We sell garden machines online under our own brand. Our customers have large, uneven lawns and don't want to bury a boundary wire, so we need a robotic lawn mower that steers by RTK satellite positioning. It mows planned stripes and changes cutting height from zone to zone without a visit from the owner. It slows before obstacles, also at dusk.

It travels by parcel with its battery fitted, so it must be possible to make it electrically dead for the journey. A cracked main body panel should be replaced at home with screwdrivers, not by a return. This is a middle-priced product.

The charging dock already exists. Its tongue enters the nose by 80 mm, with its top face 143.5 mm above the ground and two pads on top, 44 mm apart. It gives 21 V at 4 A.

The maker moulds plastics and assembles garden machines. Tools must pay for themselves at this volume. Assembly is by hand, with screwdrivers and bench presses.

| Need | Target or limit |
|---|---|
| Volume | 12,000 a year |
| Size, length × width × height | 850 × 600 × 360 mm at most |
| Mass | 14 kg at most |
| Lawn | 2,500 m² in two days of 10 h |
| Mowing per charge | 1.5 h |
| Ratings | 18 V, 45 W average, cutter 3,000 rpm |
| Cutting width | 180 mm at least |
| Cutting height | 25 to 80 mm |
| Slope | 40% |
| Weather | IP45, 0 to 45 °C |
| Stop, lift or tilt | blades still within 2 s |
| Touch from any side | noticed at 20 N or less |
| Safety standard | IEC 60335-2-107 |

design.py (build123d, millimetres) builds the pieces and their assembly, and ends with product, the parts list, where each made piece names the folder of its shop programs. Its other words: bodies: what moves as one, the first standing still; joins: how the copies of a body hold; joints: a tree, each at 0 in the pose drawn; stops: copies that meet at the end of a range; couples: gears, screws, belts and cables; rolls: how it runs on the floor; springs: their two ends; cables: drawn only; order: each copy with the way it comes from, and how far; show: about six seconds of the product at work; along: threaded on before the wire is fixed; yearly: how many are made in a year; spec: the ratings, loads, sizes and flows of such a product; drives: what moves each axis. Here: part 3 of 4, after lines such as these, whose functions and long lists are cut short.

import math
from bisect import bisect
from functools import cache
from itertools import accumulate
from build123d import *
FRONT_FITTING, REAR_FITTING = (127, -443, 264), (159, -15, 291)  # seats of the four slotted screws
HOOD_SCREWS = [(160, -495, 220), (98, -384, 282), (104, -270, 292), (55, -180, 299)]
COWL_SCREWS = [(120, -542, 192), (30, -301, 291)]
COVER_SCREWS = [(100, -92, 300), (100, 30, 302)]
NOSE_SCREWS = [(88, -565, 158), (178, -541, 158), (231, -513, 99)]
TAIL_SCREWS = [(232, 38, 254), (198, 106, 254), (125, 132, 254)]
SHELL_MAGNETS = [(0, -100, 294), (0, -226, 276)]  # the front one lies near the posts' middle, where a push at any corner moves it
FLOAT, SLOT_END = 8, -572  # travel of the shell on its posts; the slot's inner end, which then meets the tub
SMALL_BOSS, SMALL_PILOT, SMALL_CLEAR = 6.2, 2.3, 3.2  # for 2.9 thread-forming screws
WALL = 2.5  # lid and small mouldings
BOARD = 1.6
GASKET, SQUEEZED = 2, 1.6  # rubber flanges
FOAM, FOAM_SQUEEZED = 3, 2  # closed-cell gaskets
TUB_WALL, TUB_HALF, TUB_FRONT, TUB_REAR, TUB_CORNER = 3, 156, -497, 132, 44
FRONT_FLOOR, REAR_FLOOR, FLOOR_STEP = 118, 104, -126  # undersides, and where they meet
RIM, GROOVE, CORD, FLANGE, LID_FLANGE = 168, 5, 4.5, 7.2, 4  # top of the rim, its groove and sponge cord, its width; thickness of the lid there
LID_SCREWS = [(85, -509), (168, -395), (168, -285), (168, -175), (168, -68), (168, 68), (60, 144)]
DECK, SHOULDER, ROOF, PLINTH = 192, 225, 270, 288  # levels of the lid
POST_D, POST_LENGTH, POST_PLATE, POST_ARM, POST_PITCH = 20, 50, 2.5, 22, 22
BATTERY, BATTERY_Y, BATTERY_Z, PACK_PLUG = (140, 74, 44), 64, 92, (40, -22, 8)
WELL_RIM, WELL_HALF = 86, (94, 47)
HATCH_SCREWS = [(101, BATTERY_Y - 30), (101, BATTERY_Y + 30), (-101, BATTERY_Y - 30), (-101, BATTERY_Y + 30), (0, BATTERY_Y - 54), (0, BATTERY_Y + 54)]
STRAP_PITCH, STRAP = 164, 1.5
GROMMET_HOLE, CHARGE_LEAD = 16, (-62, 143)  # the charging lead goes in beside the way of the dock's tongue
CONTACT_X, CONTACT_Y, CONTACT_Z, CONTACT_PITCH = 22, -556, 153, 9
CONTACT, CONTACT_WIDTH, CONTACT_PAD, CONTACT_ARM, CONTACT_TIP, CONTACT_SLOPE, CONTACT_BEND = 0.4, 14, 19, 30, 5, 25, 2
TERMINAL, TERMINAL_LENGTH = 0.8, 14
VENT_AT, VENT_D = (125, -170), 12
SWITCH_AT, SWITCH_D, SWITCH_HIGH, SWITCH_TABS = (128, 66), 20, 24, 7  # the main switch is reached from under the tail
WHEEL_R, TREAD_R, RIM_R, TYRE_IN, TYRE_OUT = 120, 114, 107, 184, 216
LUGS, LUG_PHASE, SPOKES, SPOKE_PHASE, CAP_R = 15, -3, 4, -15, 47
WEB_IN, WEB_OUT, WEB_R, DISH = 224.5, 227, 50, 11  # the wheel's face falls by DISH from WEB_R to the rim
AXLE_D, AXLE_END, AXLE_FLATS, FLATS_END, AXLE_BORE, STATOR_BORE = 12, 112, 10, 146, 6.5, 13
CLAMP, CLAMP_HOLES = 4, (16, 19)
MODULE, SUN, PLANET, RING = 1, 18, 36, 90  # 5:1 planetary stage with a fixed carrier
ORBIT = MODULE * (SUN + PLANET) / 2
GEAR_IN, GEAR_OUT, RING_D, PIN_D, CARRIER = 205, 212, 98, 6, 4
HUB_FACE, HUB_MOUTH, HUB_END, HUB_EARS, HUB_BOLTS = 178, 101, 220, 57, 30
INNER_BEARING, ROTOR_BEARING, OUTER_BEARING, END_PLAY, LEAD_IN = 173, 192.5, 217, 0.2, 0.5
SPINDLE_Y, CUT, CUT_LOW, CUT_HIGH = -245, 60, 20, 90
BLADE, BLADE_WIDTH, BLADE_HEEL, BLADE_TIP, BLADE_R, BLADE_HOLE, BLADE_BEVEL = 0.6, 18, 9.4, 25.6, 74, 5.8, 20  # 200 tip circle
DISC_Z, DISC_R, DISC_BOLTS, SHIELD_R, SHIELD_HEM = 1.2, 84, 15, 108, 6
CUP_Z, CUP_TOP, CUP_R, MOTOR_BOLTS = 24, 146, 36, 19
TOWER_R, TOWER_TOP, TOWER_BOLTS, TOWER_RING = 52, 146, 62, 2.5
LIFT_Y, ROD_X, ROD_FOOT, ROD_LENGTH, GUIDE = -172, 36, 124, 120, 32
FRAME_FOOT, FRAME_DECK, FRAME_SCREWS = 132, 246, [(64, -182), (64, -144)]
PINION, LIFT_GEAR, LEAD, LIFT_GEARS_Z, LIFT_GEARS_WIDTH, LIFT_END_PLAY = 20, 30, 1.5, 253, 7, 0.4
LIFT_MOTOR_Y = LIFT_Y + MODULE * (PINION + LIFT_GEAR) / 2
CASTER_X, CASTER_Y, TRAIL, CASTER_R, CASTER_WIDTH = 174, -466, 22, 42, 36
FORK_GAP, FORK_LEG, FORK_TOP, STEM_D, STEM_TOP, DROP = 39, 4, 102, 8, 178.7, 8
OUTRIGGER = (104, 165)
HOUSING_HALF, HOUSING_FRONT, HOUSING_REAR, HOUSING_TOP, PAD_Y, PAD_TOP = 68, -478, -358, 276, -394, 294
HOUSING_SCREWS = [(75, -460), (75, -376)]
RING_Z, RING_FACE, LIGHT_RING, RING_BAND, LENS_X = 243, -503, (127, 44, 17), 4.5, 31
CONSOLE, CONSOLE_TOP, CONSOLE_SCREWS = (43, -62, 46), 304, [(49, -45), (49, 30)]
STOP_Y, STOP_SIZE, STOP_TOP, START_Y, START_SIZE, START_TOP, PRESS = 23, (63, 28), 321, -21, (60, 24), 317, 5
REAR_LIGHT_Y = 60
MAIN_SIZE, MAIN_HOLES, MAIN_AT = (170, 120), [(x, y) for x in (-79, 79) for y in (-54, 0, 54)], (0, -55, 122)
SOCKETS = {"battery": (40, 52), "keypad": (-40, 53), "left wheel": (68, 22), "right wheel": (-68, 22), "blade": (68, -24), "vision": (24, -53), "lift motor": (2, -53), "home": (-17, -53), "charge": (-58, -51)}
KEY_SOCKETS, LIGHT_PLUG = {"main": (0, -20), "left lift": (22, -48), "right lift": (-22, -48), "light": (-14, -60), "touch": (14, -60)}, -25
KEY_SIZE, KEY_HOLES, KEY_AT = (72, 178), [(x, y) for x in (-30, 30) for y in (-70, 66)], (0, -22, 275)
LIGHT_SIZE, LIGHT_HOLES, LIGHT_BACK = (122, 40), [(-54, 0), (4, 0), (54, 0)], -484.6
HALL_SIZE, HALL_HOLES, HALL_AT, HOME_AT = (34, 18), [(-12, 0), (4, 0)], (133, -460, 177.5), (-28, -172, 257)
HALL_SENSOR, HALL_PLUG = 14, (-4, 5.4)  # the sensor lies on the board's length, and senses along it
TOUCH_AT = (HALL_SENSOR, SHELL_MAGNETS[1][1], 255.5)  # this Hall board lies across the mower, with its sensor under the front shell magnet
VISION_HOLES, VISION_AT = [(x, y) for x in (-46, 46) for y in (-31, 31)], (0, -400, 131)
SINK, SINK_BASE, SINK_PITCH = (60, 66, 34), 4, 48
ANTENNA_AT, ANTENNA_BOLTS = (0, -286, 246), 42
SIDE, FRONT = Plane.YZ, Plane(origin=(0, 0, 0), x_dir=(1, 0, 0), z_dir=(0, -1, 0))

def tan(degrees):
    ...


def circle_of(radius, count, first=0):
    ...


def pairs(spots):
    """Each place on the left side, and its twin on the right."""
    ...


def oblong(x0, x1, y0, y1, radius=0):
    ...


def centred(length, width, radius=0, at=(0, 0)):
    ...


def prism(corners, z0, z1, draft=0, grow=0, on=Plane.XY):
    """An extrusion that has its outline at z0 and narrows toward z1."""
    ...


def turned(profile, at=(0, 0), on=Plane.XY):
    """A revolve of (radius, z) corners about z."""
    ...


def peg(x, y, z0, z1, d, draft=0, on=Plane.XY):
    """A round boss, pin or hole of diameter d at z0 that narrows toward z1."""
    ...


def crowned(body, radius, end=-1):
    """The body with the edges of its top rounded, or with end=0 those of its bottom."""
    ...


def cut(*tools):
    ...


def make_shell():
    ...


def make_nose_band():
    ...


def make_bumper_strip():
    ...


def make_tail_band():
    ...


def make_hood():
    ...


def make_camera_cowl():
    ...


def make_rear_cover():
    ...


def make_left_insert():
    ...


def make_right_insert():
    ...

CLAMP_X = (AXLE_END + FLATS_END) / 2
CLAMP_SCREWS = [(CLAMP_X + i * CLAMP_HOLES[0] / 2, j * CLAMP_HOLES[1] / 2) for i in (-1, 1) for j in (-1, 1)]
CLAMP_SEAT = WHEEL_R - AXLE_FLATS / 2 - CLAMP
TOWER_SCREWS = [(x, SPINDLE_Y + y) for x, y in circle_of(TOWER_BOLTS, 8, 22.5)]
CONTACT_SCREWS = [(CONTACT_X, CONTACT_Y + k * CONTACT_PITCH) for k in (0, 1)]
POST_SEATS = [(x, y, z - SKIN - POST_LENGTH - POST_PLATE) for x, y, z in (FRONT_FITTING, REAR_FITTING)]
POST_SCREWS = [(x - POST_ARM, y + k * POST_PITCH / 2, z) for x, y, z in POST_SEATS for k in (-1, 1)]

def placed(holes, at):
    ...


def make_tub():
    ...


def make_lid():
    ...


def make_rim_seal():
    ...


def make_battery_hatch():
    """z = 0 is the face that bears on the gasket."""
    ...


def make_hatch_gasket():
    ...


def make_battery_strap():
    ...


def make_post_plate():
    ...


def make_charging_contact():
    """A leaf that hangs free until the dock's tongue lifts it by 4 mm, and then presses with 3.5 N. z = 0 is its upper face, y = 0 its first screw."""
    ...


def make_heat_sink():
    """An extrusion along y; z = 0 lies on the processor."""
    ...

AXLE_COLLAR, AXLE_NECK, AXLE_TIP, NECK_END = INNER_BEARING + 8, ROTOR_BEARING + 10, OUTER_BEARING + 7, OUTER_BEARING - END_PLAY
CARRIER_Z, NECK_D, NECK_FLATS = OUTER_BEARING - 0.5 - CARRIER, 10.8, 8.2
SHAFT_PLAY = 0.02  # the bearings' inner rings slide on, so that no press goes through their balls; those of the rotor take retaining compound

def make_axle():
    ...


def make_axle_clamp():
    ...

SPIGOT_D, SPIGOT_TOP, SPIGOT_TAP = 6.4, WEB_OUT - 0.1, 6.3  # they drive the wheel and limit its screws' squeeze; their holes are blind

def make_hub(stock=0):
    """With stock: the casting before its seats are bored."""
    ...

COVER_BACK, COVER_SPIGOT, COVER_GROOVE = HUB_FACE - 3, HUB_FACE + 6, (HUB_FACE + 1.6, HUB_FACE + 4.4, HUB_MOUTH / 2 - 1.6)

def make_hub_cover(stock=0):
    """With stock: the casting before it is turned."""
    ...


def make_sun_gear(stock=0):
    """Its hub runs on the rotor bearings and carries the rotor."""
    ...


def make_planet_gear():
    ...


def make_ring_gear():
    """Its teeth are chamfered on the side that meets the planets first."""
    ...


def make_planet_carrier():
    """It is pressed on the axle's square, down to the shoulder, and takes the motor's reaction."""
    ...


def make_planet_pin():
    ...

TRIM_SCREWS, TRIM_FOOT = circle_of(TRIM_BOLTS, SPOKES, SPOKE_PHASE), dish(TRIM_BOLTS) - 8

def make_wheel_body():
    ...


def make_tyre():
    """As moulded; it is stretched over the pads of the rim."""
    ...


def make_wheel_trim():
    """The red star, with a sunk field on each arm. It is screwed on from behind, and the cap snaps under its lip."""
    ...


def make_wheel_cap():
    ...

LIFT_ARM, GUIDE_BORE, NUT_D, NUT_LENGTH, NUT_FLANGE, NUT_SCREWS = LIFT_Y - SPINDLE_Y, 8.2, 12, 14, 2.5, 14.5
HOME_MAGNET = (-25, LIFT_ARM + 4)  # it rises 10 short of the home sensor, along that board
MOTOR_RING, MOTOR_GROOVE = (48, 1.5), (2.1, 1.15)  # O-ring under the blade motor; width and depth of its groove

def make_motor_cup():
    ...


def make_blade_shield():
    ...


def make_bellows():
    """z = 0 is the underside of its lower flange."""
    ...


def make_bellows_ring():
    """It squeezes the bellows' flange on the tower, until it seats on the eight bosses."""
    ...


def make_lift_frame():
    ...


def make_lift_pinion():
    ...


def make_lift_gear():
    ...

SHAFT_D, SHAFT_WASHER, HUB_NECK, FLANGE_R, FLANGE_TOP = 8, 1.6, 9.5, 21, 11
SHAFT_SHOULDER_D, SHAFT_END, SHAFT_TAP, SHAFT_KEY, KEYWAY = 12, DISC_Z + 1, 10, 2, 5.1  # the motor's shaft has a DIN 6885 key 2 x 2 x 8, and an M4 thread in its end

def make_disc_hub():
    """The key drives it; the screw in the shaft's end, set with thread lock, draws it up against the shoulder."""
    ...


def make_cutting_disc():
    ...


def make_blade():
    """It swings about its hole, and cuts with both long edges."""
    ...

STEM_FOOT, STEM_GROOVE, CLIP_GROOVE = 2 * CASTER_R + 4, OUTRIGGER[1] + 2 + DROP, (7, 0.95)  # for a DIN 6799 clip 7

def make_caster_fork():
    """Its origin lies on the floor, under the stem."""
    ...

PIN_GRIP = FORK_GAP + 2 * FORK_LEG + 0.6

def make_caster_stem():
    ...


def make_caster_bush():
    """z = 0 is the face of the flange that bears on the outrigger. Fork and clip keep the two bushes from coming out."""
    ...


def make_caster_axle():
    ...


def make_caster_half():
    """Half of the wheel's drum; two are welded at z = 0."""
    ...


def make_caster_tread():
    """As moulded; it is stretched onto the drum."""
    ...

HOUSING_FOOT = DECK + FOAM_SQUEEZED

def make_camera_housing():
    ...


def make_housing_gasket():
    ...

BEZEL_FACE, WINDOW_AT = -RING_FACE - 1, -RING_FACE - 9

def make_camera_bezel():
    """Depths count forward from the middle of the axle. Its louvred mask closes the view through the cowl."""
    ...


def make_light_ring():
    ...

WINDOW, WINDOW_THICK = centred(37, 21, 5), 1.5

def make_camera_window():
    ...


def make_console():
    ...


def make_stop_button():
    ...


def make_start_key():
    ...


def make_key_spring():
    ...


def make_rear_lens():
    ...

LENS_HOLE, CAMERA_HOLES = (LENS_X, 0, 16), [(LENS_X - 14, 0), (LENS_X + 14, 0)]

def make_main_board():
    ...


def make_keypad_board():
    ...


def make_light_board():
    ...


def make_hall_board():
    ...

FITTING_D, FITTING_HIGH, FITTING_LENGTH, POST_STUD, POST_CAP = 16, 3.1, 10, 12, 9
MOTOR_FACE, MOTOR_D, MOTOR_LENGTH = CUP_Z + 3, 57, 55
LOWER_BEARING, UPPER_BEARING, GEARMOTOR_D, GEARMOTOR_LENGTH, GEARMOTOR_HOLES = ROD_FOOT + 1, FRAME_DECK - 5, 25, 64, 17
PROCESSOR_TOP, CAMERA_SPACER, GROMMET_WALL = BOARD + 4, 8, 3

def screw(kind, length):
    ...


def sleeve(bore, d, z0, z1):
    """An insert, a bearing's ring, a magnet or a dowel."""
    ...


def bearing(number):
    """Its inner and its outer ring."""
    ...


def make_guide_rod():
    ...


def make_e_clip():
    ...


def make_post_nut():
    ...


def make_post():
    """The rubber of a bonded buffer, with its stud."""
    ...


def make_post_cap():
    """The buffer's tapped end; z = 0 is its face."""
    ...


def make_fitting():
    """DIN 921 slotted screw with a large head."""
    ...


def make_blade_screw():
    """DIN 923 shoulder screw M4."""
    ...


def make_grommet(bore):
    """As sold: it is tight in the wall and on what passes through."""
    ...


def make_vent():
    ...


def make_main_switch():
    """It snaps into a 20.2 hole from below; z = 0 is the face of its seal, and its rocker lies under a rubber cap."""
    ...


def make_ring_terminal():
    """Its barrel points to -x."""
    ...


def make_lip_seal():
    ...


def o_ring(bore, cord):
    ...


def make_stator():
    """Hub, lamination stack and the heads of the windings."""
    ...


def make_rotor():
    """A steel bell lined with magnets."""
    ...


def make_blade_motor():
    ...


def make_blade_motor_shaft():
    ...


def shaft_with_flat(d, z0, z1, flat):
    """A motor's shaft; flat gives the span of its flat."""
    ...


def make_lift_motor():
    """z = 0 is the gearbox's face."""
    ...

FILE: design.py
def make_lead_screw():
    low, high, top, journal = LOWER_BEARING + 5, UPPER_BEARING - LIFT_END_PLAY, LIFT_GEARS_Z + LIFT_GEARS_WIDTH, (5 - SHAFT_PLAY) / 2
    with BuildPart() as part:
        add(turned([(0, LOWER_BEARING), (2.5, LOWER_BEARING), (2.5, low), (4, low), (4, high), (journal, high), (journal, top - LEAD_IN), (journal - LEAD_IN, top), (0, top)]))
        cut(prism(oblong(2, 5, -5, 5), LIFT_GEARS_Z, top))
    return part.part


def make_lead_nut():
    """z = 0 is the face of its flange."""
    with BuildPart() as nut:
        add([peg(0, 0, -NUT_LENGTH, 0, NUT_D), prism(centred(2 * NUT_SCREWS + 7, NUT_D + 1, 6), 0, NUT_FLANGE)])
        cut(peg(0, 0, -NUT_LENGTH, NUT_FLANGE, 8.1), *(peg(x, 0, 0, NUT_FLANGE, SMALL_CLEAR) for x in (NUT_SCREWS, -NUT_SCREWS)))
    return nut.part


def make_battery():
    with BuildPart() as pack:
        add(crowned(prism(centred(*BATTERY[:2], 5), 0, BATTERY[2]), 2))
        add(prism(centred(10.2, 5.2, 1, PACK_PLUG[:2]), BATTERY[2], BATTERY[2] + PACK_PLUG[2]))  # XT30 socket
    return pack.part


VISION_PLUGS = [(x, y) for x in (-40, 40) for y in (-16, 16)]


def make_vision_computer():
    with BuildPart() as module:
        add(prism(centred(100, 70, 3), 0, BOARD))
        add([prism(centred(28, 28), BOARD, PROCESSOR_TOP)] + [peg(s * SINK_PITCH / 2, 0, BOARD, PROCESSOR_TOP, 6) for s in (1, -1)] + [prism(centred(8, 14, 0, at), BOARD, BOARD + 6) for at in VISION_PLUGS])
        cut(*(peg(x, y, 0, BOARD, SMALL_CLEAR) for x, y in VISION_HOLES), *(peg(s * SINK_PITCH / 2, 0, 0, PROCESSOR_TOP, 3) for s in (1, -1)))
    return module.part


def make_camera():
    """It looks along z; its spacers bear on z = 0."""
    back, spots = -CAMERA_SPACER, [(x - LENS_X, z) for x, z in CAMERA_HOLES]
    with BuildPart() as camera:
        add(prism(centred(36, 24, 2), back - BOARD, back))
        add([prism(centred(17, 17), back, -1), peg(0, 0, -1, 7, 14)] + [peg(x, z, back, 0, 5.5) for x, z in spots])
        cut(*(peg(x, z, 0, -6, 3) for x, z in spots), peg(0, 0, 7, 6, 11, 50))
    return camera.part


def make_gnss_antenna():
    with BuildPart() as antenna:
        add([peg(0, 0, 0, BOARD, 2 * ANTENNA_BOLTS + 9), prism(centred(46, 46, 3), BOARD, BOARD + 7), prism(centred(36, 36, 3), BOARD + 7, BOARD + 12), prism(centred(30, 30, 2), -3, 0)])
        cut(*(peg(x, y, 0, BOARD, SMALL_CLEAR) for x, y in circle_of(ANTENNA_BOLTS, 3, -90)))
    return antenna.part


def make_radio_antenna():
    with BuildPart() as antenna:
        add(prism(centred(34, 38, 5), -0.8, 0))
    return antenna.part


# ================================================================ places
FLIP = Rot(180, 0, 0)
WHEELS = [Rot(0, 0, turn) * Pos(0, 0, WHEEL_R) * SIDE.location for turn in (0, 180)]  # left, right
PLANETS = [wheel * Rot(0, 0, 120 * k) * Pos(ORBIT, 0) for wheel in WHEELS for k in range(3)]
CUTTER = Pos(0, SPINDLE_Y, CUT)
BLADES = [CUTTER * Rot(0, 0, 120 * k) * Pos(BLADE_R, 0) for k in range(3)]
CASTERS = [Pos(x, y) * Rot(0, 0, 180) for x, y in pairs([(CASTER_X, CASTER_Y)])]
CASTER_WHEELS = [caster * Pos(0, TRAIL, CASTER_R) * SIDE.location for caster in CASTERS]
POSTS = [Pos(x, y, z) * Rot(0, 0, 180 * (x < 0)) for x, y, z in pairs(POST_SEATS)]
LIGHT_BOARD = Pos(0, LIGHT_BACK, RING_Z) * FRONT.location
HALL_BOARDS = [Pos(x, y, z + BOARD) * Rot(0, 0, 180 * (x < 0)) * FLIP for x, y, z in pairs([HALL_AT])] + [Pos(*HOME_AT) * Rot(0, 0, 90), Pos(*TOUCH_AT) * Pos(0, 0, BOARD) * Rot(0, 0, 180) * FLIP]
KEYS = [Pos(0, STOP_Y), Pos(0, START_Y)]


def wall_lean(z):
    """From the tub's outline to the middle of its wall."""
    return (RIM - 5 - z) * tan(1.5) + TUB_WALL / 2


def heads_up(spots, z=0):
    return [Pos(x, y, sum(rest) + z) for x, y, *rest in spots]


def heads_down(spots, z=0):
    return [place * FLIP for place in heads_up(spots, z)]

if __name__ == "__main__":
    case_screw, board_screw, washer = screw("TAPPING 3.9", 13), screw("TAPPING 2.9", 9.5), sleeve(4.3, 9, 0, 0.8)
    m3_short, m3_long, m4_short, m4_long = screw("ISO7045 M3", 6), screw("ISO7045 M3", 10), screw("ISO7380 M4", 8), screw("ISO7380 M4", 12)
    m4_insert, disc_magnet, e_clip = sleeve(4, 5, -8, 0), sleeve(0, 8, 0, 5), make_e_clip()
    post_plate, post, post_nut, fitting, contact, clamp, rod = make_post_plate(), make_post(), make_post_nut(), make_fitting(), make_charging_contact(), make_axle_clamp(), make_guide_rod()
    axle, stator, rotor, sun, planet, ring, carrier, pin = make_axle(), make_stator(), make_rotor(), make_sun_gear(), make_planet_gear(), make_ring_gear(), make_planet_carrier(), make_planet_pin()
    hub, hub_cover, lip_seal, hub_ring, axle_grommet = make_hub(), make_hub_cover(), make_lip_seal(), o_ring(97.5, 2), make_grommet(11)
    wheel_body, tyre, wheel_trim, wheel_cap, blade, blade_screw = make_wheel_body(), make_tyre(), make_wheel_trim(), make_wheel_cap(), make_blade(), make_blade_screw()
    fork, stem, bush, caster_axle, caster_half, tread = make_caster_fork(), make_caster_stem(), make_caster_bush(), make_caster_axle(), make_caster_half(), make_caster_tread()
    hall_board, key_spring, post_cap, terminal = make_hall_board(), make_key_spring(), make_post_cap(), make_ring_terminal()
    hatch_face, fork_side = WELL_RIM - FOAM_SQUEEZED, -FORK_GAP / 2 - FORK_LEG
    assembly = Compound(children=[
        Pos() * make_tub(),  # Tub-1
        Pos(0, 0, RIM - 3 + CORD / 2) * make_rim_seal(),  # Rim seal-1
        Pos() * make_lid(),  # Lid-1
        *[place * case_screw for place in heads_up(pairs(LID_SCREWS), RIM + LID_FLANGE)],  # Lid screw
        Pos(*VENT_AT, FRONT_FLOOR) * make_vent(),  # Vent-1
        Pos(*SWITCH_AT, REAR_FLOOR) * make_main_switch(),  # Main switch-1
        Pos(0, BATTERY_Y, BATTERY_Z) * make_battery(),  # Battery-1
        Pos(0, BATTERY_Y, BATTERY_Z - STRAP) * make_battery_strap(),  # Battery strap-1
        *[place * case_screw for place in heads_down(pairs([(STRAP_PITCH / 2, BATTERY_Y)]), BATTERY_Z - STRAP)],  # Strap screw
        Pos(0, 0, hatch_face) * make_hatch_gasket(),  # Hatch gasket-1
        Pos(0, 0, hatch_face) * make_battery_hatch(),  # Battery hatch-1
        *[place * m4_insert for place in heads_down(HATCH_SCREWS, hatch_face)],  # Hatch insert
        *[place * m4_long for place in heads_down(HATCH_SCREWS, hatch_face - WALL)],  # Hatch screw
        *[place * contact for place in heads_up(pairs([(CONTACT_X, CONTACT_Y)]), CONTACT_Z)],  # Charging contact
        *[place * terminal for place in heads_up(pairs(CONTACT_SCREWS[1:]), CONTACT_Z - CONTACT)],  # Ring terminal
        *[place * board_screw for k, spot in enumerate(CONTACT_SCREWS) for place in heads_down(pairs([spot]), CONTACT_Z - CONTACT - k * TERMINAL)],  # Contact screw
        Pos(CHARGE_LEAD[0], TUB_FRONT + wall_lean(CHARGE_LEAD[1]), CHARGE_LEAD[1]) * FRONT.location * make_grommet(5.4),  # Lead grommet-1
        Pos(*MAIN_AT) * make_main_board(),  # Main board-1
        *[place * board_screw for place in heads_up(placed(MAIN_HOLES, MAIN_AT), MAIN_AT[2] + BOARD)],  # Main board screw
        Pos(*VISION_AT) * make_vision_computer(),  # Vision computer-1
        *[place * board_screw for place in heads_up(placed(VISION_HOLES, VISION_AT), VISION_AT[2] + BOARD)],  # Computer screw
        Pos(*VISION_AT) * Pos(0, 0, PROCESSOR_TOP) * make_heat_sink(),  # Heat sink-1
        *[place * m3_long for place in heads_up(pairs([(SINK_PITCH / 2, *VISION_AT[1:])]), PROCESSOR_TOP + SINK_BASE)],  # Sink screw
        Pos(*ANTENNA_AT) * make_gnss_antenna(),  # GNSS antenna-1
        *[place * board_screw for place in heads_down(placed(circle_of(ANTENNA_BOLTS, 3, -90), ANTENNA_AT), ANTENNA_AT[2])],  # Antenna screw
        *[place * hall_board for place in HALL_BOARDS],  # Hall board
        *[place * Pos(x, y, BOARD) * board_screw for place in HALL_BOARDS for x, y in HALL_HOLES],  # Hall board screw

        Pos(*KEY_AT) * make_keypad_board(),  # Keypad board-1
        *[place * board_screw for place in heads_down(placed(KEY_HOLES, KEY_AT), KEY_AT[2])],  # Keypad screw
        Pos() * make_console(),  # Console-1
        *[place * case_screw for place in heads_up(pairs(CONSOLE_SCREWS), PLINTH + WALL)],  # Console screw
        KEYS[0] * make_stop_button(),  # Stop button-1
        KEYS[1] * make_start_key(),  # Start key-1
        *[place * Pos(0, 0, PLINTH) * key_spring for place in KEYS],  # Key spring
        *[place * Pos(0, 0, PLINTH + PRESS) * sleeve(0, 6, 0, 6) for place in KEYS],  # Key magnet
        Pos(0, REAR_LIGHT_Y, PLINTH) * make_rear_lens(),  # Rear lens-1

        Pos(0, 0, DECK) * make_housing_gasket(),  # Housing gasket-1
        Pos() * make_camera_housing(),  # Camera housing-1
        *[place * case_screw for place in heads_up(pairs(HOUSING_SCREWS), HOUSING_FOOT + WALL)],  # Housing screw
        Pos(0, PAD_Y, PAD_TOP - WALL - 0.4) * make_radio_antenna(),  # Radio antenna-1
        Pos() * make_camera_bezel(),  # Camera bezel-1
        Pos() * make_light_ring(),  # Light ring-1
        Pos(LENS_X, WINDOW_THICK - WINDOW_AT, RING_Z) * FRONT.location * make_camera_window(),  # Camera window-1
        LIGHT_BOARD * make_light_board(),  # Light board-1
        *[LIGHT_BOARD * place * board_screw for place in heads_down(LIGHT_HOLES)],  # Light board screw
        LIGHT_BOARD * Pos(LENS_X, 0) * make_camera(),  # Camera-1
        *[LIGHT_BOARD * place * m3_short for place in heads_up(CAMERA_HOLES, BOARD)],  # Camera screw

        *[place * sleeve(5, 6, -8, 0) for place in heads_up(pairs(CLAMP_SCREWS), CLAMP_SEAT)],  # Clamp insert
        *[Pos(x, 0, z) * clamp for z in (CLAMP_SEAT, WHEEL_R + AXLE_FLATS / 2) for x in (CLAMP_X, -CLAMP_X)],  # Axle clamp
        *[place * screw("ISO4762 M5", 25) for place in heads_up(pairs(CLAMP_SCREWS), WHEEL_R + AXLE_FLATS / 2 + CLAMP)],  # Clamp screw
        *[place * Pos(0, 0, TUB_HALF - wall_lean(WHEEL_R)) * axle_grommet for place in WHEELS],  # Axle grommet
        *[place * axle for place in WHEELS],  # Axle
        *[place * stator for place in WHEELS],  # Stator
        *[place * rotor for place in WHEELS],  # Rotor
        *[place * sun for place in WHEELS],  # Sun gear
        *[place * Pos(0, 0, ROTOR_BEARING + z) * bearing(6801)[0] for place in WHEELS for z in (0, 5)],  # Rotor 2RS bearing inner ring
        *[place * Pos(0, 0, ROTOR_BEARING + z) * bearing(6801)[1] for place in WHEELS for z in (0, 5)],  # Rotor 2RS bearing outer ring
        *[place * Pos(0, 0, CARRIER_Z) * carrier for place in WHEELS],  # Planet carrier
        *[place * planet for place in PLANETS],  # Planet gear
        *[place * Pos(0, 0, GEAR_IN) * pin for place in PLANETS],  # Planet pin
        *[place * ring for place in WHEELS],  # Ring gear
        *[place * hub for place in WHEELS],  # Hub
        *[place * Pos(0, 0, OUTER_BEARING) * bearing(608)[0] for place in WHEELS],  # Hub 2RS bearing inner ring
        *[place * Pos(0, 0, OUTER_BEARING) * bearing(608)[1] for place in WHEELS],  # Hub 2RS bearing outer ring
        *[place * hub_cover for place in WHEELS],  # Hub cover
        *[place * Pos(0, 0, INNER_BEARING) * bearing(6001)[0] for place in WHEELS],  # Cover 2RS bearing inner ring
        *[place * Pos(0, 0, INNER_BEARING) * bearing(6001)[1] for place in WHEELS],  # Cover 2RS bearing outer ring
        *[place * Pos(0, 0, INNER_BEARING - 5) * lip_seal for place in WHEELS],  # Lip seal
        *[place * Pos(0, 0, sum(COVER_GROOVE[:2]) / 2) * hub_ring for place in WHEELS],  # Hub O-ring
        *[wheel * place * m3_long for wheel in WHEELS for place in heads_down(circle_of(HUB_EARS, 6), COVER_BACK)],  # Hub screw
        *[place * wheel_body for place in WHEELS],  # Wheel body
        *[place * Rot(0, 0, LUG_PHASE) * tyre for place in WHEELS],  # Tyre
        *[wheel * place * washer for wheel in WHEELS for place in heads_up(circle_of(HUB_BOLTS, 4, 45), WEB_OUT)],  # Wheel washer
        *[wheel * place * screw("ISO7380 M4", 6) for wheel in WHEELS for place in heads_up(circle_of(HUB_BOLTS, 4, 45), WEB_OUT + 0.8)],  # Wheel screw
        *[place * wheel_cap for place in WHEELS],  # Wheel cap
        *[place * wheel_trim for place in WHEELS],  # Wheel trim
        *[wheel * place * board_screw for wheel in WHEELS for place in heads_down(TRIM_SCREWS, TRIM_FOOT - 2)],  # Trim screw

        *[Pos(x, LIFT_Y, ROD_FOOT) * rod for x in (ROD_X, -ROD_X)],  # Guide rod
        Pos() * make_lift_frame(),  # Lift frame-1
        *[place * case_screw for place in heads_up(pairs(FRAME_SCREWS), FRAME_FOOT + 3)],  # Frame screw
        *[Pos(0, LIFT_Y, z) * bearing(625)[0] for z in (LOWER_BEARING, UPPER_BEARING)],  # Lift 2RS bearing inner ring
        *[Pos(0, LIFT_Y, z) * bearing(625)[1] for z in (LOWER_BEARING, UPPER_BEARING)],  # Lift 2RS bearing outer ring
        Pos(0, LIFT_Y) * make_lead_screw(),  # Lead screw-1
        Pos(0, LIFT_Y, CUT + CUP_TOP) * make_lead_nut(),  # Lead nut-1
        *[place * board_screw for place in heads_up(pairs([(NUT_SCREWS, LIFT_Y)]), CUT + CUP_TOP + NUT_FLANGE)],  # Flange screw
        Pos(0, LIFT_Y, LIFT_GEARS_Z) * make_lift_gear(),  # Lift gear-1
        Pos(0, LIFT_MOTOR_Y, LIFT_GEARS_Z) * make_lift_pinion(),  # Lift pinion-1
        Pos(0, LIFT_MOTOR_Y, FRAME_DECK) * make_lift_motor(),  # Lift motor-1
        Pos(0, LIFT_MOTOR_Y) * shaft_with_flat(4, FRAME_DECK - 11.9, LIFT_GEARS_Z + LIFT_GEARS_WIDTH, (LIFT_GEARS_Z, LIFT_GEARS_Z + LIFT_GEARS_WIDTH)),  # Lift motor shaft-1
        *[place * m3_short for place in heads_up(pairs([(GEARMOTOR_HOLES / 2, LIFT_MOTOR_Y)]), FRAME_DECK + 3)],  # Lift motor screw
        CUTTER * Pos(0, 0, CUP_Z - SQUEEZED) * make_bellows(),  # Bellows-1
        Pos(0, SPINDLE_Y, TOWER_TOP + SQUEEZED) * make_bellows_ring(),  # Bellows ring-1
        *[place * case_screw for place in heads_up(TOWER_SCREWS, TOWER_TOP + SQUEEZED + TOWER_RING)],  # Bellows screw
        CUTTER * make_motor_cup(),  # Motor cup-1
        CUTTER * Pos(*HOME_MAGNET, CUP_TOP - 3) * disc_magnet,  # Home magnet-1
        CUTTER * Pos(0, 0, MOTOR_FACE - MOTOR_GROOVE[1] / 2) * o_ring(*MOTOR_RING),  # Motor O-ring-1
        CUTTER * make_blade_motor(),  # Blade motor-1
        CUTTER * make_blade_motor_shaft(),  # Blade motor shaft-1
        CUTTER * make_blade_shield(),  # Blade shield-1
        *[CUTTER * place * washer for place in heads_down(circle_of(MOTOR_BOLTS, 4, 45), CUP_Z - WALL)],  # Motor washer
        *[CUTTER * place * m4_long for place in heads_down(circle_of(MOTOR_BOLTS, 4, 45), CUP_Z - WALL - 0.8)],  # Motor screw
        CUTTER * make_disc_hub(),  # Disc hub-1
        CUTTER * Pos(0, 0, DISC_Z - SHAFT_WASHER) * sleeve(4.3, 12, 0, SHAFT_WASHER),  # Shaft washer-1
        CUTTER * Pos(0, 0, DISC_Z - SHAFT_WASHER) * FLIP * screw("ISO7380 M4", 10),  # Shaft screw-1
        CUTTER * make_cutting_disc(),  # Cutting disc-1
        *[CUTTER * place * m4_short for place in heads_down(circle_of(DISC_BOLTS, 3, 60), DISC_Z)],  # Disc screw
        *[place * Pos(0, 0, DISC_Z) * FLIP * m4_insert for place in BLADES],  # Blade insert
        *[place * blade for place in BLADES],  # Blade
        *[place * blade_screw for place in BLADES],  # Blade screw

        *[place * seat * bush for place in CASTERS for seat in (Pos(0, 0, OUTRIGGER[0]), Pos(0, 0, OUTRIGGER[1]) * FLIP)],  # Caster bush
        *[place * fork for place in CASTERS],  # Caster fork
        *[place * stem for place in CASTERS],  # Caster stem
        *[place * Pos(0, 0, STEM_GROOVE) * e_clip for place in CASTERS],  # Stem clip
        *[place * Pos(0, 0, STEM_TOP) * sleeve(0, 8, 0, 12) for place in CASTERS],  # Stem magnet
        *[place * Pos(0, 0, fork_side) * caster_axle for place in CASTER_WHEELS],  # Caster axle
        *[place * Pos(0, 0, fork_side + PIN_GRIP) * e_clip for place in CASTER_WHEELS],  # Axle clip
        *[place * side * caster_half for place in CASTER_WHEELS for side in (Pos(), FLIP)],  # Caster half
        *[place * tread for place in CASTER_WHEELS],  # Caster tread

        *[place * post_plate for place in POSTS],  # Post plate
        *[place * case_screw for place in heads_up(pairs(POST_SCREWS), POST_PLATE)],  # Plate screw
        *[place * Pos(0, 0, POST_PLATE) * post for place in POSTS],  # Rubber post
        *[place * Pos(0, 0, POST_PLATE + POST_LENGTH) * post_cap for place in POSTS],  # Post cap
        *[place * FLIP * post_nut for place in POSTS],  # Post nut
        *[place * Rot(0, 0, 60) * fitting for place in heads_up(pairs([FRONT_FITTING, REAR_FITTING]))],  # Shell screw
        Pos() * make_shell(),  # Shell-1
        *[Pos(*spot) * disc_magnet for spot in SHELL_MAGNETS],  # Shell magnet
        Pos() * make_hood(),  # Hood-1
        *[place * case_screw for place in heads_down(pairs(HOOD_SCREWS), -WALL)],  # Hood screw
        Pos() * make_camera_cowl(),  # Camera cowl-1
        *[place * case_screw for place in heads_down(pairs(COWL_SCREWS), -WALL)],  # Cowl screw
        Pos() * make_rear_cover(),  # Rear cover-1
        *[place * case_screw for place in heads_down(pairs(COVER_SCREWS), -WALL)],  # Cover screw
        Pos() * make_left_insert(),  # Left insert-1
        Pos() * make_right_insert(),  # Right insert-1
        Pos() * make_nose_band(),  # Nose band-1
        *[place * case_screw for place in heads_down(pairs(NOSE_SCREWS), -3)],  # Nose screw
        Pos() * make_bumper_strip(),  # Bumper strip-1
        Pos() * make_tail_band(),  # Tail band-1
        *[place * case_screw for place in heads_down(pairs(TAIL_SCREWS), -3.6)],  # Tail screw
    ])


# ================================================================ the product
def copies(name, *numbers):
    """The names of some copies: copies("Pin", 3) is the third, copies("Pin", 1, 4) the first to the fourth."""
    return [f"{name}-{k}" for k in range(numbers[0], numbers[-1] + 1)]


def made(material, finish, **more):
    return {"material": material, "finish": finish, **more}


def unit(name, material, finish, grams, **more):
    return {"bought": name, "material": material, "finish": finish, "grams": grams, **more}


def thread(male, d, spots, z0, z1):
    return [{"male": male, "d": d, "pitch": {3: 0.5, 4: 0.7, 6: 1}[d], "from": [x, y, z0], "to": [x, y, z1]} for x, y in spots]


def put(names, way=None, travel=30, **more):
    return {"put": [names] if isinstance(names, str) else names, **({"from": list(way), "travel": travel} if way else {}), **more}


def group(name, way, travel, *steps, **more):
    """What is built aside, and then put in."""
    return [{"group": name, "steps": [step for item in steps for step in (item if isinstance(item, list) else [item])]}, put("@" + name, way, travel, **more)]


def rings(name, k):
    return [f"{name} inner ring-{k}", f"{name} outer ring-{k}"]


def hinge(name, on, at, axis, **more):
    return {"name": name, "type": "hinge", "on": on, "moves": name, "at": list(at), "axis": list(axis), **more}


def lead(d, *points, finish="black rubber"):
    """A cable through points (x, y, z), which lie on the chassis unless a body is named after them."""
    spots = [Vector(*p[:3]) for p in points]
    steps = [(b - a) / (b - a).length ** 2 for a, b in zip(spots, spots[1:])]
    ways = [(a + b).normalized() for a, b in zip(steps[:1] + steps, steps + steps[-1:])]
    return {"d": d, "finish": finish, "through": [[p[3] if len(p) > 3 else "chassis", list(p[:3]), [round(v, 3) for v in way]] for p, way in zip(points, ways)]}


ABOVE, BELOW, AHEAD, BEHIND, LEFT, RIGHT = (0, 0, 1), (0, 0, -1), (0, -1, 0), (0, 1, 0), (1, 0, 0), (-1, 0, 0)
GREY, RED, BLACK, DARK = "#46565a plastic", "#e0101c plastic", "#17191b plastic", "#2b3336 plastic"
SIDES = [(1, "left", LEFT, RIGHT), (2, "right", RIGHT, LEFT)]

MADE = {
    "Shell": made("ASA", GREY), "Nose band": made("ASA", GREY), "Tail band": made("ASA", GREY), "Camera cowl": made("ASA", GREY),
    "Hood": made("ASA", RED), "Rear cover": made("ASA", RED), "Left insert": made("ASA", DARK), "Right insert": made("ASA", DARK), "Bumper strip": made("TPE", BLACK),
    "Tub": made("PP-GF30", BLACK), "Lid": made("ASA", DARK), "Rim seal": made("foam", "grey rubber"), "Battery hatch": made("PA6-GF30", BLACK), "Hatch gasket": made("foam", "black rubber"),
    "Battery strap": made("stainless steel 304", "stainless steel"), "Post plate": made("stainless steel 304", "stainless steel"), "Charging contact": made("phosphor bronze", "nickel", flexible=True),
    "Heat sink": made("aluminium 6063-T6", "aluminium"), "Main board": made("FR4", "green plastic"), "Keypad board": made("FR4", "green plastic"), "Light board": made("FR4", "white plastic"), "Hall board": made("FR4", "green plastic"),
    "Console": made("ASA", BLACK), "Stop button": made("ASA", RED), "Start key": made("ASA", GREY), "Key spring": made("stainless steel 304", "stainless steel"), "Rear lens": made("PC", "#c01018 plastic"),
    "Camera housing": made("ASA", GREY), "Housing gasket": made("foam", "black rubber"), "Camera bezel": made("PC", BLACK), "Light ring": made("PC", "white plastic"), "Camera window": made("PC", "clear"),
    "Axle": made("stainless steel 303", "stainless steel"), "Axle clamp": made("structural steel S355", "zinc steel"), "Sun gear": made("sintered steel", "steel"), "Ring gear": made("sintered steel", "steel"),
    "Planet gear": made("acetal (POM)", "white plastic"), "Planet pin": made("case-hardening steel 16MnCr5", "steel"), "Planet carrier": made("mild steel S235", "steel"),
    "Hub": made("aluminium A380", "aluminium", threads=thread(False, 3, circle_of(HUB_EARS, 6), HUB_FACE, HUB_FACE + 10) + thread(False, 4, circle_of(HUB_BOLTS, 4, 45), SPIGOT_TOP, SPIGOT_TOP - SPIGOT_TAP)), "Hub cover": made("aluminium A380", "aluminium"),
    "Wheel body": made("PP-GF30", DARK), "Tyre": made("TPE", "#1d2022 rubber"), "Wheel trim": made("ASA", RED), "Wheel cap": made("ASA", DARK),
    "Lift frame": made("PA6-GF30", BLACK), "Lift gear": made("acetal (POM)", "white plastic"), "Lift pinion": made("acetal (POM)", "white plastic"), "Bellows": made("rubber EPDM", "black rubber"), "Bellows ring": made("mild steel S235", "zinc steel"),
    "Motor cup": made("PA6-GF30", BLACK), "Blade shield": made("PP-GF30", BLACK), "Disc hub": made("aluminium 6061-T6", "aluminium"), "Cutting disc": made("PA6-GF30", BLACK), "Blade": made("stainless steel 420", "stainless steel"),
    "Caster fork": made("PA6-GF30", BLACK), "Caster stem": made("stainless steel 304", "stainless steel"), "Caster bush": made("acetal (POM)", BLACK), "Caster axle": made("stainless steel 304", "stainless steel"),
    "Caster half": made("PA6", BLACK), "Caster tread": made("TPU", "#1d2022 rubber"),
}
STANDARD = {
    "TAPPING 3.9x13": ["Lid screw", "Strap screw", "Bellows screw", "Hood screw", "Cowl screw", "Cover screw", "Nose screw", "Tail screw", "Console screw", "Housing screw", "Frame screw", "Plate screw"],
    "TAPPING 2.9x9.5": ["Contact screw", "Main board screw", "Computer screw", "Antenna screw", "Hall board screw", "Keypad screw", "Light board screw", "Flange screw", "Trim screw"],
    "ISO7045 M3x6": ["Camera screw", "Lift motor screw"], "ISO7045 M3x10": ["Sink screw", "Hub screw"],
    "ISO7380 M4x6": ["Wheel screw"], "ISO7089 M4": ["Wheel washer", "Motor washer"], "ISO7380 M4x8": ["Disc screw"], "ISO7380 M4x10": ["Shaft screw"], "ISO7380 M4x12": ["Hatch screw", "Motor screw"],
    "ISO4762 M5x25": ["Clamp screw"], "ISO7040 M6": ["Post nut"], "INSERT M4x8": ["Hatch insert", "Blade insert"], "INSERT M5x8": ["Clamp insert"],
    "ISO2338 8x120": ["Guide rod"], "DIN6799 7": ["Stem clip", "Axle clip"], "MAGNET 8x5": ["Shell magnet", "Home magnet"], "MAGNET 8x12": ["Stem magnet"], "MAGNET 6x6": ["Key magnet"],
    "ORING 97.5x2": ["Hub O-ring"], "ORING 48x1.5": ["Motor O-ring"],
    **{f"BEARING {number}": [f"{name} 2RS bearing inner ring", f"{name} 2RS bearing outer ring"] for number, name in ((6801, "Rotor"), (608, "Hub"), (6001, "Cover"), (625, "Lift"))},
}
# Screws in the hubs, the wheels and the cutter go in with medium thread lock.
PLATINGS = {**dict.fromkeys(["Wheel screw", "Wheel washer", "Hub screw", "Trim screw", "Disc screw", "Hatch screw", "Motor screw", "Motor washer", "Shaft screw", "Stem clip", "Axle clip"], "zinc flake steel"), "Contact screw": "stainless steel"}
HUB_MOTOR, BLADE_MOTOR = "frameless brushless outer-rotor motor 81 x 10, 18 V 40 W, with Hall sensors", "sealed brushless motor 57 x 55, 18 V 80 W, 3000 rpm, 0.25 N m, with Hall sensors, thermistor and keyed shaft"
LIFT_MOTOR, LEAD_SCREW = "DC gear motor 25 mm, 18 V 4 W, 34:1, 180 rpm, with encoder and suppression capacitors", "lead screw Tr8x1.5 with flanged nut"
BUFFER = "bonded rubber buffer 20 x 50, 40 Shore A, M6 stud and tapped end"
UNITS = {
    "Stator": unit(HUB_MOTOR, "steel", "copper", 230), "Rotor": unit(HUB_MOTOR, "steel", "zinc steel", 210),
    "Blade motor": unit(BLADE_MOTOR, "aluminium", "black paint", 570, threads=thread(False, 4, circle_of(MOTOR_BOLTS, 4, 45), MOTOR_FACE, MOTOR_FACE + 9)),
    "Blade motor shaft": unit(BLADE_MOTOR, "stainless steel", "stainless steel", 55, threads=thread(False, 4, [(0, 0)], SHAFT_END, SHAFT_END + SHAFT_TAP)), "Shaft washer": unit("DIN 7349 washer 4.3 x 12 x 1.6", "stainless steel", "stainless steel", 1),
    "Lift motor": unit(LIFT_MOTOR, "steel", "zinc steel", 95, threads=thread(False, 3, pairs([(GEARMOTOR_HOLES / 2, 0)]), 0, -5)), "Lift motor shaft": unit(LIFT_MOTOR, "steel", "steel", 3),
    "Lead screw": unit(LEAD_SCREW, "stainless steel", "stainless steel", 42), "Lead nut": unit(LEAD_SCREW, "brass", "brass", 10),
    "Battery": unit("lithium-ion battery pack 18 V 5 Ah (5S2P 18650) with protection board, fuse and thermistor", "ABS", "#1f4f9c plastic", 620),
    "Vision computer": unit("single-board vision computer 5 V 5 W with RTK receiver, inertial unit, 4G, LoRa, Wi-Fi and Bluetooth", "FR4", "green plastic", 70, threads=thread(False, 3, pairs([(SINK_PITCH / 2, 0)]), PROCESSOR_TOP, 0)),
    "Camera": unit("camera module 2 MP with M12 lens", "FR4", BLACK, 14, threads=thread(False, 3, pairs([(14, 0)]), 0, -6)),
    "GNSS antenna": unit("dual-band GNSS patch antenna on its ground plane", "ceramic", "beige paint", 110), "Radio antenna": unit("self-adhesive 4G and LoRa antenna", "FR4", BLACK, 3),
    "Rubber post": unit(BUFFER, "rubber", "black rubber", 20, threads=thread(True, 6, [(0, 0)], 0, -POST_STUD)), "Post cap": unit(BUFFER, "steel", "black rubber", 10, threads=thread(False, 6, [(0, 0)], 0, 1 - POST_CAP)),
    "Shell screw": unit("DIN 921 slotted screw M6x10", "stainless steel", "blackened steel", 7, threads=thread(True, 6, [(0, 0)], 0, -FITTING_LENGTH)),
    "Blade screw": unit("DIN 923 shoulder screw M4, with thread lock", "stainless steel", "stainless steel", 2, threads=thread(True, 4, [(0, 0)], DISC_Z, DISC_Z + 7)),
    "Main switch": unit("round rocker switch 20 mm, 16 A 24 V DC, sealed to IP65", "PA6", BLACK, 7), "Ring terminal": unit("crimp ring terminal M3 for 1 mm2, with sealing sleeve", "copper", "tin", 0.6),
    "Lip seal": unit("radial shaft seal 12x22x5 NBR", "rubber", "black rubber", 3), "Vent": unit("membrane vent plug 12 mm", "PA6", BLACK, 1),
    "Axle grommet": unit("EPDM grommet 11 x 16 x 3", "rubber", "black rubber", 1), "Lead grommet": unit("EPDM grommet for a 6 mm cable, 16 x 3", "rubber", "black rubber", 2),
}

BODIES = {
    "chassis": ["Tub-1"],
    "shell float": ["Shell-1", *copies("Shell magnet", 1, 2), "Hood-1", "Camera cowl-1", "Rear cover-1", "Left insert-1", "Right insert-1", "Nose band-1", "Bumper strip-1", "Tail band-1", *copies("Shell screw", 1, 4), *copies("Post cap", 1, 4),
                    *copies("Hood screw", 1, 8), *copies("Cowl screw", 1, 4), *copies("Cover screw", 1, 4), *copies("Nose screw", 1, 6), *copies("Tail screw", 1, 6)],
    "cutting height": ["Motor cup-1", "Home magnet-1", "Lead nut-1", *copies("Flange screw", 1, 2), "Motor O-ring-1", "Blade motor-1", "Blade shield-1", *copies("Motor washer", 1, 4), *copies("Motor screw", 1, 4)],
    "spindle": ["Blade motor shaft-1", "Disc hub-1", "Shaft washer-1", "Shaft screw-1", "Cutting disc-1", *copies("Disc screw", 1, 3), *copies("Blade insert", 1, 3), *copies("Blade screw", 1, 3)],
    "lead screw": ["Lead screw-1", "Lift gear-1", *copies("Lift 2RS bearing inner ring", 1, 2)],
    "lift motor": ["Lift motor shaft-1", "Lift pinion-1"],
    "stop button": ["Stop button-1", "Key magnet-1"],
    "start key": ["Start key-1", "Key magnet-2"],
    **{f"blade {k}": copies("Blade", k) for k in (1, 2, 3)},
    **{f"planet {k}": copies("Planet gear", k) for k in range(1, 7)},
}
JOINTS = [
    {"name": "cutting height", "type": "slide", "on": "chassis", "moves": "cutting height", "at": [0, LIFT_Y, CUT + CUP_TOP], "axis": [0, 0, 1], "range": [CUT_LOW - CUT, CUT_HIGH - CUT]},
    hinge("spindle", "cutting height", CUTTER.position, ABOVE), hinge("lead screw", "chassis", (0, LIFT_Y, UPPER_BEARING), ABOVE), hinge("lift motor", "chassis", (0, LIFT_MOTOR_Y, FRAME_DECK), ABOVE),
    *(hinge(f"blade {k}", "spindle", place.position, ABOVE) for k, place in enumerate(BLADES, 1)),
    *(hinge(f"planet {k}", "chassis", (place * Pos(0, 0, GEAR_IN)).position, LEFT) for k, place in enumerate(PLANETS, 1)),
    # The posts let the shell give as far to either side as it does fore and aft
    {"name": "shell float", "type": "slide", "on": "chassis", "moves": "shell float", "at": [0, (FRONT_FITTING[1] + REAR_FITTING[1]) / 2, FRONT_FITTING[2]], "axis": [0, 1, 0], "range": [-FLOAT, FLOAT]},
    *({"name": name, "type": "slide", "on": "chassis", "moves": name, "at": [0, y, CONSOLE_TOP], "axis": [0, 0, -1], "range": [0, PRESS]} for name, y in (("stop button", STOP_Y), ("start key", START_Y))),
]
COUPLES = [
    {"follows": "lead screw", "drive": "cutting height", "ratio": -360 / LEAD, "between": ["Lead screw-1", "Lead nut-1"], "unit": True},
    {"follows": "lift motor", "drive": "lead screw", "ratio": -LIFT_GEAR / PINION, "between": ["Lift pinion-1", "Lift gear-1"]},
]
STOPS = [
    {"joint": "cutting height", "at": CUT_LOW - CUT, "between": ["Motor cup-1", "Tub-1"]}, {"joint": "cutting height", "at": CUT_HIGH - CUT, "between": ["Motor cup-1", "Lift frame-1"]},
    {"joint": "shell float", "at": FLOAT, "between": ["Nose band-1", "Tub-1"]},
    *({"joint": name.lower(), "at": at, "between": [f"{name}-1", other]} for name in ("Stop button", "Start key") for at, other in ((0, "Console-1"), (PRESS, "Lid-1"))),
]

# The inserts are set hot, tyres and treads are stretched on, and the foam gaskets are self-adhesive
JOINS = [
    *([name, "Tub-1", "press"] for name in [*copies("Hatch insert", 1, 6), *copies("Clamp insert", 1, 8), *copies("Caster bush", 1, 4), *copies("Guide rod", 1, 2)]),
    *([name, "Cutting disc-1", "press"] for name in copies("Blade insert", 1, 3)), *([name, "Lead screw-1", "press"] for name in ("Lift gear-1", "Lift 2RS bearing inner ring-1")),
    ["Lift 2RS bearing outer ring-2", "Lift frame-1", "press"], ["Lift pinion-1", "Lift motor shaft-1", "press"], ["Vent-1", "Tub-1", "snap"], ["Main switch-1", "Tub-1", "snap"], ["Home magnet-1", "Motor cup-1", "glue"],
    ["Key magnet-1", "Stop button-1", "glue"], ["Key magnet-2", "Start key-1", "glue"], ["Shell magnet-1", "Shell-1", "glue"], ["Shell magnet-2", "Shell-1", "glue"], ["Bumper strip-1", "Nose band-1", "snap"],
    ["Left insert-1", "Shell-1", "glue"], ["Right insert-1", "Shell-1", "glue"], ["Rear lens-1", "Lid-1", "glue"], ["Radio antenna-1", "Camera housing-1", "glue"],
    ["Housing gasket-1", "Lid-1", "glue"], ["Hatch gasket-1", "Battery hatch-1", "glue"], *([name, "Camera bezel-1", "glue"] for name in ("Camera housing-1", "Light ring-1", "Camera window-1")),
]
DRIVES = [
    {"joint": "spindle", "by": ["Blade motor-1", "Blade motor shaft-1"], "rated": 0.25, "peak": 0.5, "speed": 3000 * 6},
    {"joint": "cutting height", "by": ["Lift motor-1", "Lift motor shaft-1"], "rated": 100, "peak": 200, "speed": 3},
]
HUB_MOTORS, CASTER_STEPS, WHEEL_STEPS = [], [], []
for n, side, out, inward in SIDES:
    one = lambda *names: [f"{name}-{n}" for name in names]
    several = lambda name, count: copies(name, count * (n - 1) + 1, count * n)
    BODIES[f"{side} wheel"] = one("Hub", "Hub cover", "Ring gear", "Hub 2RS bearing outer ring", "Cover 2RS bearing outer ring", "Lip seal", "Hub O-ring", "Wheel body", "Tyre", "Wheel cap", "Wheel trim")
    BODIES[f"{side} wheel"] += several("Hub screw", 6) + several("Wheel screw", 4) + several("Wheel washer", 4) + several("Trim screw", 4)
    BODIES[f"{side} rotor"] = one("Rotor", "Sun gear") + several("Rotor 2RS bearing outer ring", 2)
    BODIES[f"{side} caster"] = one("Caster fork", "Caster stem", "Stem clip", "Stem magnet", "Caster axle", "Axle clip")
    BODIES[f"{side} caster wheel"] = one("Caster tread") + several("Caster half", 2)
    JOINTS += [
        hinge(f"{side} wheel", "chassis", (out[0] * GEAR_IN, 0, WHEEL_R), LEFT), hinge(f"{side} rotor", "chassis", (out[0] * GEAR_IN, 0, WHEEL_R), LEFT),
        {"name": f"{side} caster", "type": "turn-slide", "on": "chassis", "moves": f"{side} caster", "at": [out[0] * CASTER_X, CASTER_Y, FORK_TOP], "axis": [0, 0, 1], "range": {"slide": [-DROP, 0], "turn": [-180, 180]}, "lifted": True},
        hinge(f"{side} caster wheel", f"{side} caster", CASTER_WHEELS[n - 1].position, LEFT),
    ]
    COUPLES += [{"follows": f"planet {k}", "drive": f"{side} wheel", "ratio": RING / PLANET, "between": [f"Planet gear-{k}", f"Ring gear-{n}"]} for k in range(3 * n - 2, 3 * n + 1)]
    COUPLES += [{"follows": f"{side} rotor", "drive": f"planet {3 * n}", "ratio": -PLANET / SUN, "between": [f"Sun gear-{n}", f"Planet gear-{3 * n}"]}]
    STOPS += [{"joint": f"{side} caster.slide", "at": at, "between": [f"{name}-{n}", f"Caster bush-{k}"]} for at, name, k in ((0, "Caster fork", 2 * n - 1), (-DROP, "Stem clip", 2 * n))]
    DRIVES += [{"joint": f"{side} wheel", "by": one("Stator", "Rotor"), "rated": 3.5, "peak": 7, "speed": 45 * 6}]
    pressed = [("Stator", "Axle"), ("Rotor", "Sun gear"), ("Ring gear", "Hub"), ("Hub 2RS bearing outer ring", "Hub"), ("Cover 2RS bearing outer ring", "Hub cover"), ("Planet carrier", "Axle"),
               ("Lip seal", "Hub cover"), ("Tyre", "Wheel body"), ("Caster stem", "Caster fork")]
    JOINS += [[*one(*pair), "press"] for pair in pressed] + [[name, f"Planet carrier-{n}", "press"] for name in several("Planet pin", 3)]
    JOINS += [[name, f"Axle-{n}", "glue"] for name in several("Rotor 2RS bearing inner ring", 2)] + [[name, f"Sun gear-{n}", "glue"] for name in several("Rotor 2RS bearing outer ring", 2)]
    JOINS += [[*several("Caster half", 2), "weld"], [*one("Stem magnet", "Caster stem"), "glue"], [*one("Wheel cap", "Wheel trim"), "snap"], *([f"Caster tread-{n}", name, "press"] for name in several("Caster half", 2))]
    HUB_MOTORS += group(
        f"{side} hub motor", out, 70, put(one("Axle")), put(one("Stator"), out, 50),
        group(f"{side} rotor set", out, 50, put(one("Sun gear")), put(one("Rotor"), out), put(rings("Rotor 2RS bearing", 2 * n), inward), put(rings("Rotor 2RS bearing", 2 * n - 1), inward)),
        group(f"{side} planets", out, 30, put(one("Planet carrier")), put(several("Planet gear", 3), inward), put(several("Planet pin", 3), inward)),
        group(f"{side} hub shell", out, 60, put(one("Hub")), put(one("Ring gear"), inward, 45), put(rings("Hub 2RS bearing", n), inward, 55)),
        group(f"{side} hub lid", inward, 90, put(one("Hub cover")), put(rings("Cover 2RS bearing", n), out), put(one("Lip seal"), inward), put(one("Hub O-ring"), out)),
        put(several("Hub screw", 6), inward, 15))
    CASTER_STEPS += group(
        f"{side} caster set", BELOW, 100, put(one("Caster fork")), put(one("Caster stem"), ABOVE), put(one("Stem magnet"), ABOVE),
        group(f"{side} roller", BELOW, 70, put(copies("Caster half", 2 * n - 1)), put(copies("Caster half", 2 * n), LEFT), put(one("Caster tread"), LEFT, 45)),
        put(one("Caster axle"), LEFT, 60), put(one("Axle clip"), BEHIND, 20)) + [put(one("Stem clip"), path=[[12, 0, 0], [0, 0, 30]])]
    WHEEL_STEPS += group(f"{side} tyred wheel", out, 60, put(one("Wheel body")), put(one("Tyre"), out, 50), put(one("Wheel trim"), out), put(several("Trim screw", 4), inward))
    WHEEL_STEPS += [put(several("Wheel washer", 4), out), put(several("Wheel screw", 4), out), put(one("Wheel cap"), out)]

ORDER = [
    put("Tub-1"), put([*copies("Clamp insert", 1, 8), *copies("Guide rod", 1, 2), "Caster bush-2", "Caster bush-4"], ABOVE, 70),
    put([*copies("Hatch insert", 1, 6), "Caster bush-1", "Caster bush-3", "Vent-1", "Main switch-1"], BELOW), put("Lead grommet-1", AHEAD, 12), put("Axle grommet-1", LEFT), put("Axle grommet-2", RIGHT),
    put("Bellows-1", ABOVE, 100), put("Bellows ring-1", ABOVE), put(copies("Bellows screw", 1, 8), ABOVE),
    *group("carriage", ABOVE, 170, put("Motor cup-1"), put(["Lead screw-1", "Lead nut-1"], ABOVE, 100), put(["Home magnet-1", *copies("Flange screw", 1, 2)], ABOVE),
           put(rings("Lift 2RS bearing", 1), BELOW),  # pressed by its inner ring, with the screw's other end on the anvil
           put("Motor O-ring-1", ABOVE, 130), put(["Blade motor-1", "Blade motor shaft-1"], ABOVE, 150)),
    *group("lift head", ABOVE, 140, put("Lift frame-1"), put(rings("Lift 2RS bearing", 2), BELOW, 120), put(["Lift motor-1", "Lift motor shaft-1"], BELOW, 135), put(copies("Lift motor screw", 1, 2), ABOVE),
           put("Hall board-3", ABOVE), put(copies("Hall board screw", 5, 6), ABOVE)),
    put(copies("Frame screw", 1, 4), ABOVE), put("Lift gear-1", ABOVE), put("Lift pinion-1", ABOVE),
    put("Blade shield-1", BELOW), put(copies("Motor washer", 1, 4), BELOW), put(copies("Motor screw", 1, 4), BELOW), put(copies("Axle clamp", 1, 2), ABOVE, 70), *HUB_MOTORS, put(copies("Axle clamp", 3, 4), ABOVE, 60), put(copies("Clamp screw", 1, 8), ABOVE, 70),
    *CASTER_STEPS, put(["Main board-1", "Vision computer-1"], ABOVE, 60), put([*copies("Main board screw", 1, 6), *copies("Computer screw", 1, 4), "Heat sink-1"], ABOVE, 60), put(copies("Sink screw", 1, 2), ABOVE, 50),
    put(copies("Charging contact", 1, 2), BELOW), put(copies("Ring terminal", 1, 2), BELOW), put(copies("Contact screw", 1, 4), BELOW), put("Rim seal-1", ABOVE),
    *group("fitted lid", ABOVE, 110, put("Lid-1"), put(["Keypad board-1", "GNSS antenna-1", "Hall board-1", "Hall board-2", "Hall board-4"], BELOW, 120),
           put([*copies("Keypad screw", 1, 4), *copies("Antenna screw", 1, 3), *copies("Hall board screw", 1, 4), *copies("Hall board screw", 7, 8)], BELOW, 120), put(["Rear lens-1", "Housing gasket-1", *copies("Key spring", 1, 2)], ABOVE),
           group("stop set", ABOVE, 30, put("Stop button-1"), put("Key magnet-1", BELOW)), group("start set", ABOVE, 30, put("Start key-1"), put("Key magnet-2", BELOW)), put("Console-1", ABOVE, 40), put(copies("Console screw", 1, 4), ABOVE),
           group("camera head", ABOVE, 40, put("Camera housing-1"), put("Radio antenna-1", BELOW, 110),
                 group("camera front", AHEAD, 30, put("Camera bezel-1"), put("Light ring-1", AHEAD), put("Camera window-1", BEHIND),
                       group("lamp and camera", BEHIND, 30, put("Light board-1"), put("Camera-1", BEHIND), put(copies("Camera screw", 1, 2), AHEAD)), put(copies("Light board screw", 1, 3), BEHIND))),
           put(copies("Housing screw", 1, 4), ABOVE),
           *(group(f"post {k}", ABOVE, 30, put(f"Post plate-{k}"), put([f"Rubber post-{k}", f"Post cap-{k}"], ABOVE), put(f"Post nut-{k}", BELOW)) for k in range(1, 5)), put(copies("Plate screw", 1, 8), ABOVE)),
    put(copies("Lid screw", 1, 14), ABOVE), put("Battery-1", BELOW, 60), put("Battery strap-1", BELOW), put(copies("Strap screw", 1, 2), BELOW),
    *group("hatch", BELOW, 30, put("Battery hatch-1"), put("Hatch gasket-1", ABOVE)), put(copies("Hatch screw", 1, 6), BELOW), *WHEEL_STEPS,
    put("Disc hub-1", BELOW), put("Shaft washer-1", BELOW), put("Shaft screw-1", BELOW), *group("disc", BELOW, 30, put("Cutting disc-1"), put(copies("Blade insert", 1, 3), BELOW)),
    put(copies("Disc screw", 1, 3), BELOW), put(copies("Blade", 1, 3), BELOW), put(copies("Blade screw", 1, 3), BELOW),
    *group("body", None, 0, put("Shell-1"), put(copies("Shell magnet", 1, 2), BELOW), put("Left insert-1", LEFT, 40), put("Right insert-1", RIGHT, 40), put("Camera cowl-1", ABOVE, 130), put("Hood-1", ABOVE, 130), put("Rear cover-1", ABOVE, 40),
           put([*copies("Cowl screw", 1, 4), *copies("Hood screw", 1, 8), *copies("Cover screw", 1, 4)], BELOW),
           group("nose", AHEAD, 130, put("Nose band-1"), put("Bumper strip-1", AHEAD, 70)), put("Tail band-1", BELOW, 100), put([*copies("Nose screw", 1, 6), *copies("Tail screw", 1, 6)], BELOW),
           path=[[0, -22, 0], [0, 0, 300]]),
    put(copies("Shell screw", 1, 4), ABOVE),
]


def socket(name, rise=16, aside=0):
    """The last two points of a lead, which comes down into its plug."""
    x, y = placed([SOCKETS[name]], MAIN_AT)[0]
    return (x + aside, y, MAIN_AT[2] + 9 + rise), (x + aside, y, MAIN_AT[2] + 9)


def key_socket(name, drop=14):
    """The last two points of a lead that comes up into its plug under the keypad board."""
    x, y = placed([KEY_SOCKETS[name]], KEY_AT)[0]
    return (x, y, KEY_AT[2] - 6 - drop), (x, y, KEY_AT[2] - 6)


def hall_plug(k):
    """The first two points of a Hall board's lead."""
    return [tuple(round(v, 1) for v in (HALL_BOARDS[k] * Pos(HALL_PLUG[0], HALL_PLUG[1] + out, BOARD + 1.5)).position) for out in (2.6, 10)]


def gripped(forks, x):
    """The points of a lead in its row of forks."""
    return [(x, y + step, z) for at, y, z, _ in forks if at == x for step in (-8, 8)]


def motor_core(side, d, x, y, z):
    """It leaves the jacket in the axle's bore, and turns out through the cross hole to the stator, on a radius of three diameters. x, y: its place in the bore."""
    bend = 3 * d + 0.2
    spots = [(y, AXLE_COLLAR - 6), (y, z - bend), (y - bend * (1 - math.sqrt(0.5)), z - bend * (1 - math.sqrt(0.5))), (y - bend, z), (-21, z)]
    ways = [(side, 0, 0), (side, 0, 0), (side * 0.707, 0, -0.707), BELOW, BELOW]
    return {"d": d, "finish": "white plastic", "through": [["chassis", [round(side * along, 2), x, round(WHEEL_R + up, 2)], list(way)] for (up, along), way in zip(spots, ways)]}


def vision_plug(k):
    x, y = placed(VISION_PLUGS, VISION_AT)[k]
    return (x, y, VISION_AT[2] + 22), (x, y, VISION_AT[2] + BOARD + 6)


def from_pack(aside):
    return [(PACK_PLUG[0] + aside, BATTERY_Y + PACK_PLUG[1], z) for z in (BATTERY_Z + BATTERY[2] + PACK_PLUG[2], 190)]


def switch_tab(side):
    return [(SWITCH_AT[0], SWITCH_AT[1] + side * SWITCH_TABS / 2, REAR_FLOOR + SWITCH_HIGH + rise) for rise in (0, 20)]


TERMINAL_Y, TERMINAL_Z, CHARGE_SPLIT = CONTACT_SCREWS[1][1], CONTACT_Z - CONTACT - 2, (CHARGE_LEAD[0], -520, 147)
# The lid is wired on the bench. Its one harness and the three leads to the vision computer have loops, so that it stands 100 mm clear while they are plugged in.
CABLES = [
    lead(3, *from_pack(-2.5), (37.5, 19.5, 212), *socket("battery", 59, 2.5)),  # the pack's loops let it come out and be unplugged
    lead(3, *from_pack(2.5), (62, 52, 212), (108, 68, 196), *switch_tab(1)[::-1], finish="red plastic"),
    lead(3, *switch_tab(-1), (100, 44, 178), (52, 4, 172), *socket("battery", 22, -2.5), finish="red plastic"),
